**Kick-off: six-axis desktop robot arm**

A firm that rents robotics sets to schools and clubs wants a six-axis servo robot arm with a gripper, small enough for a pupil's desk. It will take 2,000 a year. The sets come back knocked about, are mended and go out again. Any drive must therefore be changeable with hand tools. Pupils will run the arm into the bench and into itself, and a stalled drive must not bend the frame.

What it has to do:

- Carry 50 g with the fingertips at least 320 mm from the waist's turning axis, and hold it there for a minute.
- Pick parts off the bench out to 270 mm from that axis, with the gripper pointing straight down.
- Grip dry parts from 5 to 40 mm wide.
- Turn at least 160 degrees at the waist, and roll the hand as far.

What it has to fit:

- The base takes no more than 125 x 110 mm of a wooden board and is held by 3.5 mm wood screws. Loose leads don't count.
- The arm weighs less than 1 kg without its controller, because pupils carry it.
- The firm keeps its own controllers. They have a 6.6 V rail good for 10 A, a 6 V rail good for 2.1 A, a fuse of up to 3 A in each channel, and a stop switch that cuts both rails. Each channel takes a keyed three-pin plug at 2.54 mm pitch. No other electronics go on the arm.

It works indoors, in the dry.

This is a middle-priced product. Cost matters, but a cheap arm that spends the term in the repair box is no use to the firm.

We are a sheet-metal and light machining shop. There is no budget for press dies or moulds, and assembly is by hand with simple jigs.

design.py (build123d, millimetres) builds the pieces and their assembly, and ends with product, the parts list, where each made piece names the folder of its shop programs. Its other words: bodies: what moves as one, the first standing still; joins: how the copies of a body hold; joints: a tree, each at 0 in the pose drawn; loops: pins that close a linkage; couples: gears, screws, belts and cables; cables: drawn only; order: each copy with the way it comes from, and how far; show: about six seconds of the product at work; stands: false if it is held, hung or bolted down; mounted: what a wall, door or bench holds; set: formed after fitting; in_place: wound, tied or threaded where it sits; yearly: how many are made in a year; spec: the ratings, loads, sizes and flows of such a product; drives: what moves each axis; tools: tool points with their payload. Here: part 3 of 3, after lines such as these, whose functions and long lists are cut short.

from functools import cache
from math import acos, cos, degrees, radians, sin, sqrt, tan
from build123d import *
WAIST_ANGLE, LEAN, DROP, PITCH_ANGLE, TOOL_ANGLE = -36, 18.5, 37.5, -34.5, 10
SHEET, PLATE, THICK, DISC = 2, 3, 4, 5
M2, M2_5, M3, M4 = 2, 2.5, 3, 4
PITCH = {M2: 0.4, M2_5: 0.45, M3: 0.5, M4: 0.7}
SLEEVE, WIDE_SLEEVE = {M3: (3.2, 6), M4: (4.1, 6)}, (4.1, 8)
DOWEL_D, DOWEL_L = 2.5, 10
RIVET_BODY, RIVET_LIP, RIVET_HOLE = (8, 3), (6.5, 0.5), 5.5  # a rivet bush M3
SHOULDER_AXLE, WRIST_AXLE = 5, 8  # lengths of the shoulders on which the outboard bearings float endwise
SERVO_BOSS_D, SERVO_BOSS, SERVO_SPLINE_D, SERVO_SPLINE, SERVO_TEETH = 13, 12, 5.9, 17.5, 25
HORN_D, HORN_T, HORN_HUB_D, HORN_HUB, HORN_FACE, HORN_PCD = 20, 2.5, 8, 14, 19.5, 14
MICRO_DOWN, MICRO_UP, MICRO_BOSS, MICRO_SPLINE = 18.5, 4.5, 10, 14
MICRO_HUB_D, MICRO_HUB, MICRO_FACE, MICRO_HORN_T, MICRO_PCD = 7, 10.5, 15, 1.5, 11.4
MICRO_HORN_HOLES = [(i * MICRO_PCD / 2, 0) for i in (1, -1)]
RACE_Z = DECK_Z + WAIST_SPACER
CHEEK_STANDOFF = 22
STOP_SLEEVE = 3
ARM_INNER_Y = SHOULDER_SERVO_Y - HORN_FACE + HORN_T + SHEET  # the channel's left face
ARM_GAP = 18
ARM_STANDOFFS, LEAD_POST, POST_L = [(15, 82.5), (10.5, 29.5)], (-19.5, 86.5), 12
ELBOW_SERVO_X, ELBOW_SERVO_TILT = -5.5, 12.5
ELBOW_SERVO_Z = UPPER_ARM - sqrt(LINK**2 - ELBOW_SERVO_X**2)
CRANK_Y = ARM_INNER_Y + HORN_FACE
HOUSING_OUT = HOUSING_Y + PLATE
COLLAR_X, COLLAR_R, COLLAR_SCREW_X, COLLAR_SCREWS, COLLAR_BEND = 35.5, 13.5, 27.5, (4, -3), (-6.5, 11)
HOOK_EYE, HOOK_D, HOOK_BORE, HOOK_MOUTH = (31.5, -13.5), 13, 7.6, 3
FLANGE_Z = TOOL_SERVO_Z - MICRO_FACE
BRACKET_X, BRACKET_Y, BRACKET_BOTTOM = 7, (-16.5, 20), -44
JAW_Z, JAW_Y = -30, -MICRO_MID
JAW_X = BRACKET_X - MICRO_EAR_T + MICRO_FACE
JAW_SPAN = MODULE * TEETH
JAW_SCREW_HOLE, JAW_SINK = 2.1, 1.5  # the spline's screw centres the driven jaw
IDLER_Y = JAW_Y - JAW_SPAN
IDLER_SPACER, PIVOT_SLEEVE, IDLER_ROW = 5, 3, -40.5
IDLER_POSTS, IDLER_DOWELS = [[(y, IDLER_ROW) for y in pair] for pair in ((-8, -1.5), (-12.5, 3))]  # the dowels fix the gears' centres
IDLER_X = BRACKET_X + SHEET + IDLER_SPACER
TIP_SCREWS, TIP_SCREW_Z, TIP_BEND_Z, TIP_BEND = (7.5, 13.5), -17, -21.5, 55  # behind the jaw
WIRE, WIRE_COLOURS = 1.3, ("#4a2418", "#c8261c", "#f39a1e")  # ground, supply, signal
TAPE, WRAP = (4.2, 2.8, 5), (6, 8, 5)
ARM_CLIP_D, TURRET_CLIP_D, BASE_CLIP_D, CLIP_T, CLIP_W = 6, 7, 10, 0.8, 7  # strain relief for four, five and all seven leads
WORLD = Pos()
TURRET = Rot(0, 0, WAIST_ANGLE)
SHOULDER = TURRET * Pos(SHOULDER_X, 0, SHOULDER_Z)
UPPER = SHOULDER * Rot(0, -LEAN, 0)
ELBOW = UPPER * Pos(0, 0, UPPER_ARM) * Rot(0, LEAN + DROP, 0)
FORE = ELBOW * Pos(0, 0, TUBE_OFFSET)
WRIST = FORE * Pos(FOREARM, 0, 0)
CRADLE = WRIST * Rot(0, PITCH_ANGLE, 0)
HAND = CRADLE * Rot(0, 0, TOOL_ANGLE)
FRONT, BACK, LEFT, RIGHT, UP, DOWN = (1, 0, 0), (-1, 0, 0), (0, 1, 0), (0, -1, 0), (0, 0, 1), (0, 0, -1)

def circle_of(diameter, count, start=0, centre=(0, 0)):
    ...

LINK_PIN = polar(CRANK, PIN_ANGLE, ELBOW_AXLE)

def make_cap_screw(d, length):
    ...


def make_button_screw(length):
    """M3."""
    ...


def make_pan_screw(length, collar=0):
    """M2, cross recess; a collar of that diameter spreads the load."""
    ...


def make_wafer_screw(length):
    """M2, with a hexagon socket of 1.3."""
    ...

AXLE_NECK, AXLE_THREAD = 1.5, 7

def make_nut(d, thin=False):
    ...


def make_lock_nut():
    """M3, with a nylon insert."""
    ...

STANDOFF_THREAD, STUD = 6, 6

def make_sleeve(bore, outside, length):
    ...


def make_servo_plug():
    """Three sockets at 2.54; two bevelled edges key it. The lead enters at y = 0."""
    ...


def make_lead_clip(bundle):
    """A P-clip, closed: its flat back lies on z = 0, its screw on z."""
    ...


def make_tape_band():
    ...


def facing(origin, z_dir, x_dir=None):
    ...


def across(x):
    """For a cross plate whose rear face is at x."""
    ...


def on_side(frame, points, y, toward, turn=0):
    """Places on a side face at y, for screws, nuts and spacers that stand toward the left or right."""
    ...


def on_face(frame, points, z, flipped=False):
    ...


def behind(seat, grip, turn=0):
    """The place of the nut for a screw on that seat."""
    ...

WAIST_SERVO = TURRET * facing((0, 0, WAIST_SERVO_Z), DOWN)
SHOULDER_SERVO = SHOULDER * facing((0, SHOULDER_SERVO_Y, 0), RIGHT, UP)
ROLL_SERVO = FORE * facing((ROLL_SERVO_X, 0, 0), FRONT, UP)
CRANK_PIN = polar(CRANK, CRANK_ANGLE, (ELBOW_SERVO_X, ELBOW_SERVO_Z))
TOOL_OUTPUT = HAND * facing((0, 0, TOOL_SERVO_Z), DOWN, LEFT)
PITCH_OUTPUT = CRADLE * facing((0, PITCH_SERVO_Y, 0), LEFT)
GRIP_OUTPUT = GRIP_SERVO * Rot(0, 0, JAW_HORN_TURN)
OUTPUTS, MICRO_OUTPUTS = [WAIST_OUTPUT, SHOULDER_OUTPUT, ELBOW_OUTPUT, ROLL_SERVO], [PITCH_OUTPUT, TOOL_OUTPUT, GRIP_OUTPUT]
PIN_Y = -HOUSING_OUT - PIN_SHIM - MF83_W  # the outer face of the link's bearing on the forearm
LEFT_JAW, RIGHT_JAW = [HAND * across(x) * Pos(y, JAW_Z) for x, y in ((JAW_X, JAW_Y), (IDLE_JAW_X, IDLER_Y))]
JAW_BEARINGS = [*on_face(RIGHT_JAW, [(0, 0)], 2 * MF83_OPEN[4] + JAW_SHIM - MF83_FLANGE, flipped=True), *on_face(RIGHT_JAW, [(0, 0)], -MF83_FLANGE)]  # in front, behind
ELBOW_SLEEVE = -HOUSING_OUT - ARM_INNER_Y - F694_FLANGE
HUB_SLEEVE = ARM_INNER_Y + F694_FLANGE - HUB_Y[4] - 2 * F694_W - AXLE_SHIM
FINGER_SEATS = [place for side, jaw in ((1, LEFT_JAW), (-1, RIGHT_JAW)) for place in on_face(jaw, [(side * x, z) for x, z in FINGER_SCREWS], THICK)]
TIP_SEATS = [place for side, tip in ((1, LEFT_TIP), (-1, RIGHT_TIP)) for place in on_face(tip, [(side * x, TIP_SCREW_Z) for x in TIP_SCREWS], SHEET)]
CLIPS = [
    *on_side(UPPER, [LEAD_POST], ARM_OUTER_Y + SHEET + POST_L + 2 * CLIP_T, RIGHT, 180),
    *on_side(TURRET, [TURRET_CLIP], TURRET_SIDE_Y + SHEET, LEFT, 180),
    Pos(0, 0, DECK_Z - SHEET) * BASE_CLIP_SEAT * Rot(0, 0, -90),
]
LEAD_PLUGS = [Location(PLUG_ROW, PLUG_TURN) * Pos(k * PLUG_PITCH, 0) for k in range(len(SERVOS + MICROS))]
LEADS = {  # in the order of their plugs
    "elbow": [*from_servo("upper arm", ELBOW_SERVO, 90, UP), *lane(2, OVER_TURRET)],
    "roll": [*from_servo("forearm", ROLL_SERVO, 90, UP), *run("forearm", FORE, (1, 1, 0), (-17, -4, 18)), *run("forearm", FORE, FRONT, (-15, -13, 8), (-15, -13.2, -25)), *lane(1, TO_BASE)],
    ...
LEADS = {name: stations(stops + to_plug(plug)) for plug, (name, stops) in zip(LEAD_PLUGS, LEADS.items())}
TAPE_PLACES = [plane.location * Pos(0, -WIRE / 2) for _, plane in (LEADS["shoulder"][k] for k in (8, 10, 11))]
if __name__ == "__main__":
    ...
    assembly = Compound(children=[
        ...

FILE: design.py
        *[place * make_pan_screw(4) for out in MICRO_OUTPUTS[1:] for place in on_face(out, MICRO_HORN_HOLES, MICRO_FACE - MICRO_HORN_T, flipped=True)],  # Micro horn screw
        PITCH_OUTPUT * Pos(0, 0, MICRO_FACE) * make_wafer_screw(4),  # Pitch spline screw-1
        TOOL_OUTPUT * Pos(0, 0, MICRO_FACE) * make_pan_screw(5),  # Spline screw-1
        GRIP_OUTPUT * Pos(0, 0, MICRO_FACE + THICK - JAW_SINK) * make_pan_screw(8),  # Jaw screw-1
        *[place * make_cap_screw(M3, 10) for place in on_face(HAND * across(0), IDLER_POSTS, BRACKET_X, flipped=True)],  # Idler screw
        HAND * facing((IDLER_X, IDLER_Y, JAW_Z), BACK) * make_cap_screw(M3, 16),  # Jaw pivot-1
        JAW_BEARINGS[0] * Rot(180, 0, 0) * make_lock_nut(),  # Jaw nut-1
        *[place * make_cap_screw(M3, 8) for place in FINGER_SEATS],  # Finger screw
        *[behind(place, THICK + SHEET, 30) * make_nut(M3, thin=True) for place in FINGER_SEATS],  # Finger nut
        *[place * make_cap_screw(M3, 6) for place in TIP_SEATS],  # Fingertip screw
        *[behind(place, 2 * SHEET, 30) * make_nut(M3, thin=True) for place in TIP_SEATS],  # Fingertip nut
        CLIPS[0] * make_lead_clip(ARM_CLIP_D),  # Arm clip-1
        CLIPS[1] * make_lead_clip(TURRET_CLIP_D),  # Turret clip-1
        CLIPS[2] * make_lead_clip(BASE_CLIP_D),  # Base clip-1
        *[place * make_button_screw(6) for place in (CLIPS[0] * Rot(180, 0, 0), *[clip * Pos(0, 0, 2 * CLIP_T) for clip in CLIPS[1:]])],  # Clip screw
        *[place * make_servo_plug() for place in LEAD_PLUGS],  # Servo plug
        *[place * make_tape_band() for place in TAPE_PLACES],  # Tape band
        *[place * make_sleeve(*WRAP) for place in on_side(FORE, [HOOK_EYE], HOUSING_OUT - 1, LEFT)],  # Lead wrap
    ])


# ======== product

def copies(name, *numbers):
    """The copies of a piece, from the first number to the last."""
    return [f"{name}-{n}" for n in range(numbers[0], numbers[-1] + 1)]


def servo(n):
    return [f"Servo {part}-{n}" for part in ("gear cap", "shell", "bottom")]


def point(frame, *xyz):
    return [round(c, 3) for c in (frame * Pos(*xyz)).position]


def way(frame, direction, length=1):
    return [round(c, 5) for c in ((frame * Pos(*direction)).position - frame.position) * length]


def put(names, frame=None, direction=UP, travel=40):
    step = {"put": [names] if isinstance(names, str) else names}
    return step | {"from": way(frame, direction), "travel": travel} if frame else step


def put_along(names, frame, *moves):
    """Put in by several straight moves, given from its place outward."""
    return put(names) | {"path": [way(frame, move) for move in moves]}


def ear_screws(frame, screws):
    """The two screws at a servo's lead end go round its grommet."""
    return [put_along(name, frame, (0, 0, -10), (0, side * 1.5, 0), (0, 0, -45)) for name, side in zip(screws, (1, -1))]


def group(name, *steps):
    return {"group": name, "steps": list(steps)}


def with_ring(screw, ring, frame, direction):
    """A screw that comes with its washer or sleeve on the shank."""
    return [group(f"{screw} and ring", put(screw), put(ring, frame, tuple(-c for c in direction))), put(f"@{screw} and ring", frame, direction)]


def hinge(name, on, moves, frame, at, axis, span=None):
    return {"name": name, "type": "hinge", "on": on, "moves": moves, "at": point(frame, *at), "axis": way(frame, axis)} | ({"range": span} if span else {})


def wire(lead, place, colour):
    through = [[body, point(plane.location, place * WIRE, 0, 0), way(plane.location, UP)] for body, plane in lead]
    return {"d": WIRE, "finish": f"{colour} plastic", "through": through}


def made(name, material, finish="aluminium"):
    return {"folder": name.lower().replace(" ", "_"), "material": material, "finish": finish}


def bought(name, material, finish, grams=None, threads=None):
    return {"bought": name, "material": material, "finish": finish} | ({"grams": grams} if grams else {}) | ({"threads": threads} if threads else {})


def thread(d, x, y, start, end, male=False):
    return {"male": male, "d": d, "pitch": PITCH[d], "from": [x, y, start], "to": [x, y, end]}


def black(standard):
    return {"bought": standard, "finish": "blackened steel"}


def standoff(length, stud=0):
    ends = [thread(M3, 0, 0, length, length - STANDOFF_THREAD), thread(M3, 0, 0, 0, -stud, True) if stud else thread(M3, 0, 0, 0, STANDOFF_THREAD)]
    return bought(f"hexagon standoff M3 x {length}, {'male' if stud else 'female'}-female, 5.5 across flats, brass", "brass", "brass", threads=ends)


def m2_screw(head, length):
    return bought(f"{head} M2 x {length}, nylon patch", "steel", "blackened steel", threads=[thread(M2, 0, 0, 0, -length, True)])


def axle(length):
    return bought(f"shoulder screw 4 x {length}, M3, 12.9", "alloy steel 12.9", "blackened steel", threads=[thread(M3, 0, 0, -AXLE_NECK, -AXLE_THREAD, True)])


def sleeve(ring, length, metal="aluminium"):
    return bought(f"{metal} round spacer M{int(ring[0])} x {length:g}, plain, outside {ring[1]}", metal, metal)


SERVO_NAME = "hobby servo standard 60 g, digital, metal gears, 180 deg, 25 kg cm, 4.8 to 6.8 V, 2.5 A"
MICRO_NAME = "hobby servo micro 13.4 g, metal gears, 180 deg, 2 kg cm, 4.8 to 6 V, 0.7 A"
WAIST_BEARING, PIVOT_BEARING, PIN_BEARING = "ball bearing 6806ZZ 30 x 42 x 7", "flanged ball bearing F694ZZ 4 x 11 x 4", "flanged ball bearing MF83ZZ 3 x 8 x 3"
JAW_BEARING = "flanged ball bearing MF83 3 x 8 x 2.5, open"
BENT = ["Base", "Shoulder cheek", "Upper arm", "Collar", "Fork bulkhead", "Cradle", "Gripper bracket", "Left finger", "Right finger", "Left fingertip", "Right fingertip"]
FLAT = ["Waist spacer", "Waist hub", "Race ring", "Race clamp", "Waist mount", "Shoulder plate", "Turret side", "Hub inner disc", "Hub tapped disc", "Hub notched disc",
        "Hub face", "Crank", "Link", "Elbow cheek", "Housing cheek", "Roll bulkhead", "Lead hook", "Tube plug", "Fork servo cheek", "Fork bearing cheek", "Idler plate",
        "Driven jaw", "Idle jaw"]
# Torques in N m: 2.5 on the crank standoff's M4, 1 on the axles, 0.5 on M3, 0.3 on the race screws, M2.5 and the standard servos' ears, 0.05 on M2.
# Joints of metal alone are set with threadlocker unless they have a lock nut. It cracks plastics: screws through ears, nylon horns and clips have a nylon patch and go in dry.
SCREWS = {
    "ISO4762 M2.5x8": ["Plug screw"],
    "ISO4762 M3x6": ["Horn screw", "Cheek screw", "Arm screw", "Crank screw", "Tube screw", "Fingertip screw"],
    "ISO4762 M3x8": ["Elbow servo screw", "Crank pin screw", "Link pin", "Bulkhead screw", "Collar screw", "Fork screw", "Finger screw"],
    "ISO4762 M3x10": ["Idler screw"],
    "ISO4762 M3x12": ["Deck screw", "Race screw", "Standoff screw", "Hub screw", "Hook screw"],
    "ISO4762 M3x16": ["Jaw pivot"],
    "ISO4762 M3x40": ["Tie bolt"],
    "ISO4762 M4x6": ["Roll servo screw"],
    "ISO4762 M4x8": ["Servo screw"],
    "ISO4762 M4x10": ["Stop screw", "Crank standoff screw"],
    "ISO4762 M4x30": ["Elbow axle"],
    "ISO7380 M3x5": ["Shoulder horn screw"],
    "ISO7380 M3x6": ["Clip screw"],
    "ISO7380 M3x8": ["Low bulkhead screw"],
    "ISO10642 M3x14": ["Hub inner screw"],
    "ISO7045 M2x4": ["Micro horn screw"],
    "ISO7045 M2x5": ["Spline screw"],
    "ISO7045 M2x8": ["Jaw screw"],
}
NUTS = {
    "ISO4032 M3": ["Elbow servo nut", "Bulkhead nut", "Collar nut"],
    "ISO4032 M4": ["Stop nut"],
    "ISO4035 M3": ["Finger nut", "Fingertip nut"],
    "ISO10511 M3": ["Tie nut", "Jaw nut"],
    "CLINCH M4": ["Axle nut"],
}
FINGER_FASTENERS = ("Finger screw", "Finger nut", "Fingertip screw", "Fingertip nut")
STRONG = {"rated": 0.79, "peak": 2.38, "speed": 400, "brake": False}  # at 6.6 V; rated: a third of the stall torque
LIGHT = {"rated": 0.07, "peak": 0.2, "speed": 650, "brake": False}

product = {
    "name": "Six-axis desktop servo arm",
    "yearly": 2000,
    "pieces": {
        **{name: made(name, "aluminium 5052-H32") for name in BENT},
        **{name: made(name, "aluminium 6061-T6") for name in FLAT},
        "Crank standoff": made("Crank standoff", "brass C360", "brass"),
        "Tube": made("Tube", "aluminium 6063-T6", "anodised aluminium"),
        "Servo gear cap": bought(SERVO_NAME, "pa6, glass-filled", "black plastic", 20),
        "Servo shell": bought(SERVO_NAME, "aluminium", "#a3151b paint", 33),
        "Servo bottom": bought(SERVO_NAME, "pa6, glass-filled", "black plastic", 5),
        "Servo output": bought(SERVO_NAME, "brass", "brass", 2, [thread(M3, 0, 0, SERVO_SPLINE, SERVO_SPLINE - 6)]),
        "Disc horn": bought("servo disc horn 25T, 20 mm, aluminium", "aluminium", "aluminium", threads=[thread(M3, x, y, HORN_FACE, HORN_FACE - HORN_T) for x, y in circle_of(HORN_PCD, 4)]),
        "Roll horn": bought("servo round horn 25T, 20 mm, nylon", "pa6, glass-filled", "black plastic"),
        "Micro servo case": bought(MICRO_NAME, "polycarbonate", "#2e2822 plastic", 12.7),
        "Micro servo output": bought(MICRO_NAME, "brass", "brass", 0.7, [thread(M2, 0, 0, MICRO_SPLINE, MICRO_SPLINE - 5)]),
        "Micro horn": bought("micro servo double horn 21T, nylon", "pa6, glass-filled", "black plastic"),
        "Waist bearing inner": bought(WAIST_BEARING, "bearing steel", "ground steel", 9),
        "Waist bearing outer": bought(WAIST_BEARING, "bearing steel", "ground steel", 16),
        "Pivot bearing inner": bought(PIVOT_BEARING, "bearing steel", "ground steel", 0.5),
        "Pivot bearing outer": bought(PIVOT_BEARING, "bearing steel", "ground steel", 1.4),
        "Pin bearing inner": bought(PIN_BEARING, "bearing steel", "ground steel", 0.2),
        "Pin bearing outer": bought(PIN_BEARING, "bearing steel", "ground steel", 0.6),
        "Jaw bearing inner": bought(JAW_BEARING, "bearing steel", "ground steel", 0.15),
        "Jaw bearing outer": bought(JAW_BEARING, "bearing steel", "ground steel", 0.45),
        "Collar bush": bought("slit clip bearing 20 x 22, for sheet 2 mm, plastic", "pom", "light grey plastic"),
        "Cheek standoff": standoff(CHEEK_STANDOFF),
        "Cheek post": standoff(CHEEK_STANDOFF, STUD),
        "Arm standoff": standoff(ARM_GAP),
        "Lead post": standoff(POST_L),
        "Stop sleeve": sleeve(SLEEVE[M4], STOP_SLEEVE),
        "Elbow sleeve": sleeve(WIDE_SLEEVE, ELBOW_SLEEVE),
        "Hub sleeve": sleeve(WIDE_SLEEVE, HUB_SLEEVE),
        "Idler spacer": sleeve(SLEEVE[M3], IDLER_SPACER, "brass"),
        "Jaw sleeve": sleeve(SLEEVE[M3], PIVOT_SLEEVE),
        "Pin shim": bought("shim ring 3 x 6 x 0.2, steel, DIN 988", "steel", "steel"),
        "Jaw shim": bought("shim ring 3 x 6 x 0.5, steel, DIN 988", "steel", "steel"),
        "Axle shim": bought("shim ring 4 x 8 x 1, steel, DIN 988", "steel", "steel"),
        "Ear washer": black("ISO7089 M3"),
        "Hub nut": black("ISO4032 M3"),
        "Fork nut": black("ISO4032 M3"),
        "Dowel": {"bought": f"ISO2338 {DOWEL_D}x{DOWEL_L}", "finish": "ground steel"},
        "Axle bush": bought("rivet bush M3, round, for sheet 2 mm, steel", "steel", "zinc steel", threads=[thread(M3, 0, 0, RIVET_BODY[1], -SHEET - RIVET_LIP[1])]) | {"set": True},
        "Shoulder axle": axle(SHOULDER_AXLE),
        "Wrist axle": axle(WRIST_AXLE),
        "Bulkhead washer": bought("small washer M3, 3.2 x 6 x 0.5, ISO 7092", "steel", "blackened steel"),
        "Micro servo screw": m2_screw("pan head screw with collar 5", 5),  # 8 MPa on the polycarbonate ears
        "Pitch horn screw": m2_screw("wafer head socket screw", 4),
        "Pitch spline screw": m2_screw("wafer head socket screw", 4),
        **{name: black(standard) for standard, names in SCREWS.items() for name in names},
        **{name: {"bought": standard, "finish": "zinc steel"} for standard, names in NUTS.items() for name in names},
        "Servo plug": bought("servo lead plug, 3 pins at 2.54 mm, keyed, 3 A", "pa6", "black plastic"),
        "Arm clip": bought(f"P-clip {ARM_CLIP_D} mm, for M3, nylon", "pa66", "black plastic"),
        "Turret clip": bought(f"P-clip {TURRET_CLIP_D} mm, for M3, nylon", "pa66", "black plastic"),
        "Base clip": bought(f"P-clip {BASE_CLIP_D} mm, for M3, nylon", "pa66", "black plastic"),
        "Lead wrap": bought("spiral wrap 6 x 8, silicone", "silicone rubber", "black rubber"),
        "Tape band": bought("masking tape 5 mm, wound round the leads", "paper", "#d6c88e plastic"),
    },
    "bodies": {
        "base": ["Base-1", "Waist spacer-1", "Waist hub-1", "Waist bearing inner-1", "Disc horn-1", "Servo output-1", "Horn screw-1", *copies("Deck screw", 1, 4),
                 *copies("Dowel", 1, 2), "Base clip-1", "Clip screw-3",
                 *copies("Servo plug", 1, len(LEADS)), *copies("Tape band", 1, len(TAPE_PLACES))],
        "turret": ["Waist bearing outer-1", "Race ring-1", *copies("Race clamp", 1, 2), *copies("Race screw", 1, 4), "Waist mount-1", "Shoulder plate-1", "Turret side-1",
                   *copies("Tie bolt", 1, 2), *copies("Tie nut", 1, 2), *servo(1), *servo(2), *copies("Servo screw", 1, 6), *copies("Standoff screw", 1, 2),
                   *copies("Cheek standoff", 1, 2), "Cheek post-1", "Shoulder cheek-1", *copies("Cheek screw", 1, 3), "Stop sleeve-1", "Stop nut-1", "Stop screw-1",
                   "Axle bush-1", "Shoulder axle-1", "Pivot bearing inner-1", *copies("Ear washer", 1, 2), "Turret clip-1", "Clip screw-2"],
        "upper arm": ["Upper arm-1", "Servo output-2", "Disc horn-2", "Horn screw-2", *copies("Shoulder horn screw", 1, 4), *copies("Pivot bearing outer", 1, 3),
                      *copies("Arm standoff", 1, 2), "Lead post-1", *copies("Arm screw", 1, 5), "Hub inner disc-1", "Hub tapped disc-1", "Hub notched disc-1", "Hub face-1",
                      *copies("Hub screw", 1, 3), *copies("Hub inner screw", 1, 3), *copies("Hub nut", 1, 3), *servo(3), *copies("Ear washer", 3, 6),
                      *copies("Elbow servo screw", 1, 4), *copies("Elbow servo nut", 1, 4), "Arm clip-1", "Clip screw-1"],
        "crank": ["Crank-1", "Servo output-3", "Disc horn-3", "Horn screw-3", *copies("Crank screw", 1, 4), "Crank standoff-1", "Crank standoff screw-1", "Crank pin screw-1",
                  "Pin bearing inner-1"],
        "link": ["Link-1", *copies("Pin bearing outer", 1, 2)],
        "forearm": ["Elbow cheek-1", "Housing cheek-1", "Roll bulkhead-1", "Collar-1", "Collar bush-1", "Lead hook-1", "Lead wrap-1", *servo(4), *copies("Roll servo screw", 1, 4),
                    *copies("Bulkhead screw", 1, 3), "Low bulkhead screw-1", *copies("Bulkhead washer", 1, 4), *copies("Bulkhead nut", 1, 4),
                    "Collar screw-1", *copies("Hook screw", 1, 2), *copies("Collar nut", 1, 3),
                    "Elbow axle-1", "Axle nut-1", "Elbow sleeve-1", "Hub sleeve-1", "Axle shim-1", *copies("Pivot bearing inner", 2, 3),
                    "Link pin-1", "Pin shim-1", "Pin bearing inner-2"],
        "fork": ["Tube-1", "Servo output-4", "Roll horn-1", "Horn screw-4", *copies("Tube plug", 1, 2), *copies("Plug screw", 1, 8), *copies("Tube screw", 1, 2),
                 "Fork bulkhead-1", "Fork servo cheek-1", "Fork bearing cheek-1", *copies("Fork screw", 1, 4), "Micro servo case-1", *copies("Micro servo screw", 1, 2),
                 *copies("Fork nut", 1, 4), "Pivot bearing outer-4"],
        "cradle": ["Cradle-1", "Micro servo output-1", "Micro horn-1", "Pitch spline screw-1", *copies("Pitch horn screw", 1, 2), "Axle bush-2", "Wrist axle-1",
                   "Pivot bearing inner-4", "Micro servo case-2", *copies("Micro servo screw", 3, 4)],
        "hand": ["Gripper bracket-1", "Micro servo output-2", "Micro horn-2", "Spline screw-1", *copies("Micro horn screw", 1, 2), "Micro servo case-3",
                 *copies("Micro servo screw", 5, 6), "Idler plate-1", *copies("Dowel", 3, 4), *copies("Idler spacer", 1, 2), *copies("Idler screw", 1, 2),
                 "Jaw pivot-1", "Jaw sleeve-1", *copies("Jaw bearing inner", 1, 2), "Jaw shim-1", "Jaw nut-1"],
        "driven jaw": ["Driven jaw-1", "Micro servo output-3", "Micro horn-3", "Jaw screw-1", *copies("Micro horn screw", 3, 4), "Left finger-1", "Left fingertip-1",
                       *[copy for name in FINGER_FASTENERS for copy in copies(name, 1, 2)]],
        "idle jaw": ["Idle jaw-1", *copies("Jaw bearing outer", 1, 2), "Right finger-1", "Right fingertip-1", *[copy for name in FINGER_FASTENERS for copy in copies(name, 3, 4)]],
    },
    "joins": [[piece, seat, "press"] for piece, seat in (
        ("Pivot bearing outer-1", "Upper arm-1"), ("Pivot bearing outer-2", "Hub face-1"), ("Pivot bearing outer-3", "Hub face-1"), ("Pivot bearing outer-4", "Fork bearing cheek-1"),
        ("Pin bearing outer-1", "Link-1"), ("Pin bearing outer-2", "Link-1"), ("Jaw bearing outer-1", "Idle jaw-1"), ("Jaw bearing outer-2", "Idle jaw-1"),
        ("Dowel-1", "Waist spacer-1"), ("Dowel-2", "Waist spacer-1"), ("Dowel-3", "Gripper bracket-1"), ("Dowel-4", "Gripper bracket-1"), ("Axle nut-1", "Elbow cheek-1"))
    ] + [["Axle bush-1", "Shoulder cheek-1", "stake"], ["Axle bush-2", "Cradle-1", "stake"], ["Collar bush-1", "Collar-1", "snap"]],
    "joints": [
        hinge("waist", "base", "turret", WORLD, (0, 0, RACE_Z), UP, [-90 - WAIST_ANGLE, 90 - WAIST_ANGLE]),
        hinge("shoulder", "turret", "upper arm", SHOULDER, (0, ARM_INNER_Y, 0), LEFT, [-34, 82]),  # 1 degree short of the stop screw, 3 short of the cheek
        hinge("elbow", "upper arm", "forearm", ELBOW, (0, ARM_INNER_Y, 0), RIGHT, [-15, 92]),
        hinge("elbow crank", "upper arm", "crank", UPPER, (ELBOW_SERVO_X, CRANK_Y, ELBOW_SERVO_Z), RIGHT),
        hinge("elbow link", "crank", "link", UPPER, (CRANK_PIN[0], PIN_Y, CRANK_PIN[1]), RIGHT),
        hinge("roll", "forearm", "fork", FORE, (COLLAR_X, 0, 0), FRONT, [-90, 90]),
        hinge("pitch", "fork", "cradle", WRIST, (0, 0, 0), RIGHT, [-60, 120]),
        hinge("tool roll", "cradle", "hand", CRADLE, (0, 0, FLANGE_Z), UP, [-90 - TOOL_ANGLE, 90 - TOOL_ANGLE]),
        hinge("grip", "hand", "driven jaw", LEFT_JAW, (0, 0, 0), DOWN, [-18, 28]),
        hinge("idle jaw", "hand", "idle jaw", RIGHT_JAW, (0, 0, 0), DOWN),
    ],
    "loops": [{"between": ["link", "forearm"], "at": point(FORE, LINK_PIN[0], PIN_Y, LINK_PIN[1]), "axis": way(FORE, RIGHT)}],
    "couples": [{"follows": "idle jaw", "drive": "grip", "ratio": -1, "between": ["Idle jaw-1", "Driven jaw-1"]}],
    "drives": [
        *[{"joint": joint, "by": [f"Servo gear cap-{n}", f"Servo output-{n}"], **STRONG} for n, joint in enumerate(("waist", "shoulder", "elbow", "roll"), 1)],
        *[{"joint": joint, "by": [f"Micro servo case-{n}", f"Micro servo output-{n}"], **LIGHT} for n, joint in enumerate(("pitch", "tool roll", "grip"), 1)],
    ],
    "tools": [{"on": "Gripper bracket-1", "at": point(HAND, JAW_X - sum(TIP_SCREWS) / 2, JAW_Y - JAW_SPAN / 2, JAW_Z - 27), "payload_kg": 0.05}],  # between the fingertips, which open to 44
    # The servo controller and its supply stand apart. Its latching stop switch cuts both rails, and it has a fuse in the red wire of each channel.
    # Rail 1, 6.6 V, 10 A: waist, shoulder, elbow and roll. Each stalls at 2.5 A and is fused at 3 A, the rating of its plug.
    # Rail 2, 6 V, 2.1 A: pitch, tool roll and grip. Each stalls at 0.7 A and is fused at 1 A.
    # Each servo holds its own driver and potentiometer; there are no brakes.
    # Each has its own 22 AWG lead (brown ground, red supply, orange pulse), through the clip on the base to the plug for its channel.
    "cables": [wire(lead, 1 - k, colour) for lead in LEADS.values() for k, colour in enumerate(WIRE_COLOURS)],
    "order": [
        put("Base-1"),
        group("shoulder side",
              put("Shoulder plate-1"),
              put([*servo(2), "Servo output-2"], TURRET, LEFT),
              *ear_screws(SHOULDER_SERVO, copies("Servo screw", 5, 6)),
              *with_ring("Standoff screw-1", "Ear washer-1", TURRET, LEFT),
              *with_ring("Standoff screw-2", "Ear washer-2", TURRET, LEFT),
              put(copies("Cheek standoff", 1, 2), TURRET, RIGHT)),
        group("waist spacer", put("Waist spacer-1"), put(copies("Dowel", 1, 2), WORLD, DOWN)),
        group("turret",
              put("Race ring-1"),
              put(["Waist bearing inner-1", "Waist bearing outer-1"], TURRET, UP),
              put("Waist hub-1", TURRET, UP),
              put("Disc horn-1", TURRET, UP),
              put(copies("Race clamp", 1, 2), TURRET, UP),
              put(copies("Race screw", 1, 4), TURRET, DOWN),  # started now, and drawn tight when both plates are on
              put("@shoulder side", TURRET, RIGHT, 60),
              put("Waist mount-1", TURRET, LEFT, 50),
              put("Turret side-1", TURRET, LEFT),
              put(copies("Tie bolt", 1, 2), TURRET, RIGHT, 60),
              put(copies("Tie nut", 1, 2), TURRET, LEFT),
              put([*servo(1), "Servo output-1"], WORLD, UP, 80),
              put("Horn screw-1", WORLD, DOWN),
              *ear_screws(WAIST_SERVO, copies("Servo screw", 1, 2)),  # last, when the spline has found the bearing's axis
              put(copies("Servo screw", 3, 4), WORLD, UP, 60),
              put("@waist spacer", WORLD, DOWN)),  # with the turret upside down: the servo holds the horn, whose threads are in sight
        put("@turret", WORLD, UP),
        put(copies("Deck screw", 1, 4), WORLD, DOWN),
        put("Cheek post-1", TURRET, RIGHT),
        group("crank",
              put("Link-1"),
              put(["Pin bearing inner-1", "Pin bearing outer-1"], UPPER, LEFT),
              put(["Pin bearing inner-2", "Pin bearing outer-2"], UPPER, RIGHT),
              put("Crank standoff-1", UPPER, LEFT),
              put("Crank pin screw-1", UPPER, RIGHT),
              put("Crank-1", UPPER, LEFT),
              put("Crank standoff screw-1", UPPER, LEFT),
              put("Disc horn-3", UPPER, RIGHT),
              put(copies("Crank screw", 1, 4), UPPER, LEFT)),
        group("hub",
              put("Hub face-1"),
              put(["Pivot bearing inner-3", "Pivot bearing outer-3"], UPPER, RIGHT),
              put("Elbow axle-1", UPPER, RIGHT),
              put("Axle shim-1", UPPER, LEFT),
              put("Hub sleeve-1", UPPER, LEFT),
              put(["Pivot bearing inner-2", "Pivot bearing outer-2"], UPPER, LEFT),
              put("Hub notched disc-1", UPPER, LEFT),
              put(copies("Hub nut", 1, 3), UPPER, LEFT),
              put("Hub tapped disc-1", UPPER, LEFT),
              put(copies("Hub screw", 1, 3), UPPER, RIGHT),
              put("Hub inner disc-1", UPPER, LEFT)),
        group("upper arm",
              put("Upper arm-1"),
              put(["Pivot bearing inner-1", "Pivot bearing outer-1"], UPPER, RIGHT),  # with an anvil in the channel
              put_along("Disc horn-2", UPPER, (0, -5, 0), (0, 0, -30)),
              put(copies("Shoulder horn screw", 1, 4), UPPER, LEFT),
              put("Arm standoff-1", UPPER, BACK, 60),
              put("Arm standoff-2", UPPER, BACK, 60),
              put(copies("Arm screw", 1, 2), UPPER, RIGHT),
              put(copies("Arm screw", 4, 5), UPPER, LEFT),
              put("@hub", UPPER, RIGHT),
              put(copies("Hub inner screw", 1, 3), UPPER, LEFT),
              put([*servo(3), "Servo output-3"], UPPER, LEFT),
              *with_ring("Elbow servo screw-1", "Ear washer-3", UPPER, LEFT),
              *with_ring("Elbow servo screw-2", "Ear washer-4", UPPER, LEFT),
              *[put_along(nut, UPPER, (0, -6, 0), (-45, 0, 10)) for nut in copies("Elbow servo nut", 1, 2)],
              *[put_along(screw, UPPER, (0, -9, 0), (-45, 0, 10)) for screw in ("Elbow servo screw-4", "Elbow servo screw-3")],
              put(copies("Ear washer", 5, 6), UPPER, LEFT),
              put(copies("Elbow servo nut", 3, 4), UPPER, LEFT),
              put("Lead post-1", UPPER, BACK),
              put("Arm screw-3", UPPER, RIGHT),
              put("@crank", UPPER, LEFT),
              put("Horn screw-3", UPPER, LEFT)),
        put("@upper arm", TURRET, RIGHT, 60),
        put_along("Horn screw-2", UPPER, (0, -7, 0), (-40, 0, 0)),  # its key passes through the bearing
        group("shoulder cheek",
              put("Shoulder cheek-1"),
              put("Axle bush-1", TURRET, RIGHT),
              *with_ring("Stop screw-1", "Stop sleeve-1", TURRET, RIGHT),
              put("Stop nut-1", TURRET, LEFT)),
        put_along("@shoulder cheek", TURRET, (0, 0, -15), (0, -40, 0)),
        put("Shoulder axle-1", TURRET, RIGHT),
        put(copies("Cheek screw", 1, 3), TURRET, RIGHT),
        group("rear plug", put("Tube plug-1"), put("Roll horn-1", FORE, BACK), put(copies("Plug screw", 1, 4), FORE, BACK)),
        group("collar", put("Collar-1"), put("Collar bush-1", FORE, BACK)),
        group("elbow cheek", put("Elbow cheek-1"), put("Axle nut-1", FORE, LEFT)),
        group("forearm",
              put("Roll bulkhead-1"),
              put(copies("Bulkhead nut", 1, 4), FORE, FRONT),
              put([*servo(4), "Servo output-4"], FORE, BACK),
              *ear_screws(ROLL_SERVO, copies("Roll servo screw", 1, 2)),
              put(copies("Roll servo screw", 3, 4), FORE, BACK),
              put("@rear plug", FORE, FRONT),
              put("Horn screw-4", FORE, FRONT),
              put("@elbow cheek", FORE, RIGHT),
              *with_ring("Low bulkhead screw-1", "Bulkhead washer-1", FORE, RIGHT),
              *with_ring("Bulkhead screw-1", "Bulkhead washer-2", FORE, RIGHT),
              put("Housing cheek-1", FORE, LEFT),
              *with_ring("Bulkhead screw-2", "Bulkhead washer-3", FORE, LEFT),
              *with_ring("Bulkhead screw-3", "Bulkhead washer-4", FORE, LEFT),
              put("@collar", FORE, FRONT),
              put("Collar screw-1", FORE, RIGHT),
              put_along("Collar nut-1", FORE, (0, 6, 0), (0, 0, 30)),
              put("Lead hook-1", FORE, LEFT),
              put(copies("Hook screw", 1, 2), FORE, LEFT),
              put_along("Collar nut-2", FORE, (0, -6, 0), (0, 0, 30)),
              put_along("Collar nut-3", FORE, (0, -6, 0), (0, 0, -30)),
              put("Tube-1", FORE, FRONT),
              put("Tube screw-1", FORE, DOWN)),
        put("Link pin-1", FORE, RIGHT),
        put(["Elbow sleeve-1", "Pin shim-1"], FORE, LEFT),
        put("@forearm", FORE, LEFT, 60),  # the axle and the link's pin draw it home
        group("cradle",
              put("Cradle-1"),
              put("Axle bush-2", CRADLE, LEFT),
              put_along("Micro horn-1", CRADLE, (0, 4, 0), (0, 0, 30)),
              put_along(copies("Pitch horn screw", 1, 2), CRADLE, (0, 6, 0), (0, 0, 30))),
        group("fork bulkhead", put("Fork bulkhead-1"), put("Tube plug-2", WRIST, BACK), put(copies("Plug screw", 5, 8), WRIST, FRONT)),
        group("bearing cheek", put("Fork bearing cheek-1"), put(["Pivot bearing inner-4", "Pivot bearing outer-4"], WRIST, LEFT)),
        group("wrist",
              put("Fork servo cheek-1"),
              put(["Micro servo case-1", "Micro servo output-1"], WRIST, RIGHT),
              put(copies("Micro servo screw", 1, 2), WRIST, RIGHT),
              put("@cradle", WRIST, LEFT),
              put_along("Pitch spline screw-1", CRADLE, (0, 6, 0), (0, 0, 30)),  # its key passes through the bush
              put(["Micro servo case-2", "Micro servo output-2"], CRADLE, UP),
              put(copies("Micro servo screw", 3, 4), CRADLE, UP),
              put("@fork bulkhead", WRIST, BACK),
              put(copies("Fork screw", 1, 2), WRIST, RIGHT),
              *[put_along(nut, WRIST, (0, 4.5, 0), (0, 0, -30)) for nut in copies("Fork nut", 1, 2)],
              put("@bearing cheek", WRIST, LEFT),
              put("Wrist axle-1", WRIST, LEFT),
              put(copies("Fork screw", 3, 4), WRIST, LEFT),
              *[put_along(nut, WRIST, (0, -4.5, 0), (0, 0, -30)) for nut in copies("Fork nut", 3, 4)]),
        put("@wrist", FORE, FRONT),
        put("Tube screw-2", FORE, DOWN),
        group("bracket", put("Gripper bracket-1"), put(copies("Dowel", 3, 4), HAND, FRONT), put("Micro horn-2", HAND, UP), put(copies("Micro horn screw", 1, 2), HAND, UP)),
        put("@bracket", HAND, DOWN, 15),
        put("Spline screw-1", HAND, DOWN, 25),
        put(["Micro servo case-3", "Micro servo output-3"], HAND, BACK, 25),
        put(copies("Micro servo screw", 5, 6), HAND, BACK, 25),
        group("idle jaw",  # its bearings are pressed over a guide pin, which centres the shim; a flat punch takes the second one down to the shim
              put("Idle jaw-1"),
              put(["Jaw bearing inner-2", "Jaw bearing outer-2"], HAND, BACK),
              put("Jaw shim-1", HAND, FRONT),
              put(["Jaw bearing inner-1", "Jaw bearing outer-1"], HAND, FRONT),
              put("Right finger-1", HAND, BACK),
              put(copies("Finger screw", 3, 4), HAND, FRONT),
              *[put(nut, HAND, BACK) for nut in copies("Finger nut", 3, 4)],
              put("Right fingertip-1", HAND, RIGHT),
              put(copies("Fingertip screw", 3, 4), HAND, RIGHT),
              put(copies("Fingertip nut", 3, 4), HAND, LEFT)),
        group("idler",  # on the bench, where a key holds the pivot against its nut
              put("Idler plate-1"),
              put("Jaw pivot-1", HAND, BACK),
              put("Jaw sleeve-1", HAND, FRONT),
              put("@idle jaw", HAND, FRONT),
              put("Jaw nut-1", HAND, FRONT)),
        put(copies("Idler screw", 1, 2), HAND, BACK),
        put(copies("Idler spacer", 1, 2), HAND, FRONT),
        put("@idler", HAND, FRONT),  # onto the dowels; the two screws draw it home
        group("driven jaw",
              put("Driven jaw-1"),
              put("Micro horn-3", HAND, BACK),
              put(copies("Micro horn screw", 3, 4), HAND, BACK),
              put("Left finger-1", HAND, BACK),
              put(copies("Finger screw", 1, 2), HAND, FRONT),
              *[put(nut, HAND, BACK) for nut in copies("Finger nut", 1, 2)],
              put("Left fingertip-1", HAND, LEFT),
              put(copies("Fingertip screw", 1, 2), HAND, LEFT),
              put(copies("Fingertip nut", 1, 2), HAND, RIGHT)),
        put("@driven jaw", HAND, FRONT),
        put("Jaw screw-1", HAND, FRONT),
        put(copies("Servo plug", 1, len(LEADS)), WORLD, UP),  # the plugs come on their leads, which are laid now
        put("Lead wrap-1") | {"in_place": "wound"},
        put("Arm clip-1", UPPER, BACK),
        put("Clip screw-1", UPPER, LEFT, 70),
        put("Turret clip-1", TURRET, LEFT),
        put("Clip screw-2", TURRET, LEFT),
        put("Base clip-1", CLIPS[2], UP),
        put("Clip screw-3", CLIPS[2], UP),
        put(copies("Tape band", 1, len(TAPE_PLACES))) | {"in_place": "wound"},
    ],
    "show": [
        {"move": {"shoulder": 20, "elbow": 16, "pitch": 7, "grip": -15}, "seconds": 0.7},
        {"move": {"grip": 24}, "seconds": 0.4},
        {"move": {"shoulder": -10, "elbow": 60, "pitch": 45, "roll": -35}, "seconds": 1},
        {"move": {"waist": 70, "roll": 70, "tool roll": -80}, "seconds": 1.1},
        {"move": {"shoulder": 50, "elbow": 52, "roll": 0, "pitch": 1, "tool roll": 30}, "seconds": 1.1},
        {"move": {"grip": -10}, "seconds": 0.4},
        {"move": {"shoulder": 25, "elbow": 50, "pitch": -22}, "seconds": 0.5},
        {"move": {"waist": 0, "shoulder": 0, "elbow": 0, "pitch": 0, "tool roll": 0, "grip": 0}, "seconds": 1},
    ],
    "stands": False,
    "mounted": ["Base-1"],
    "spec": {"grams": 830, "volts": 6.6},
}
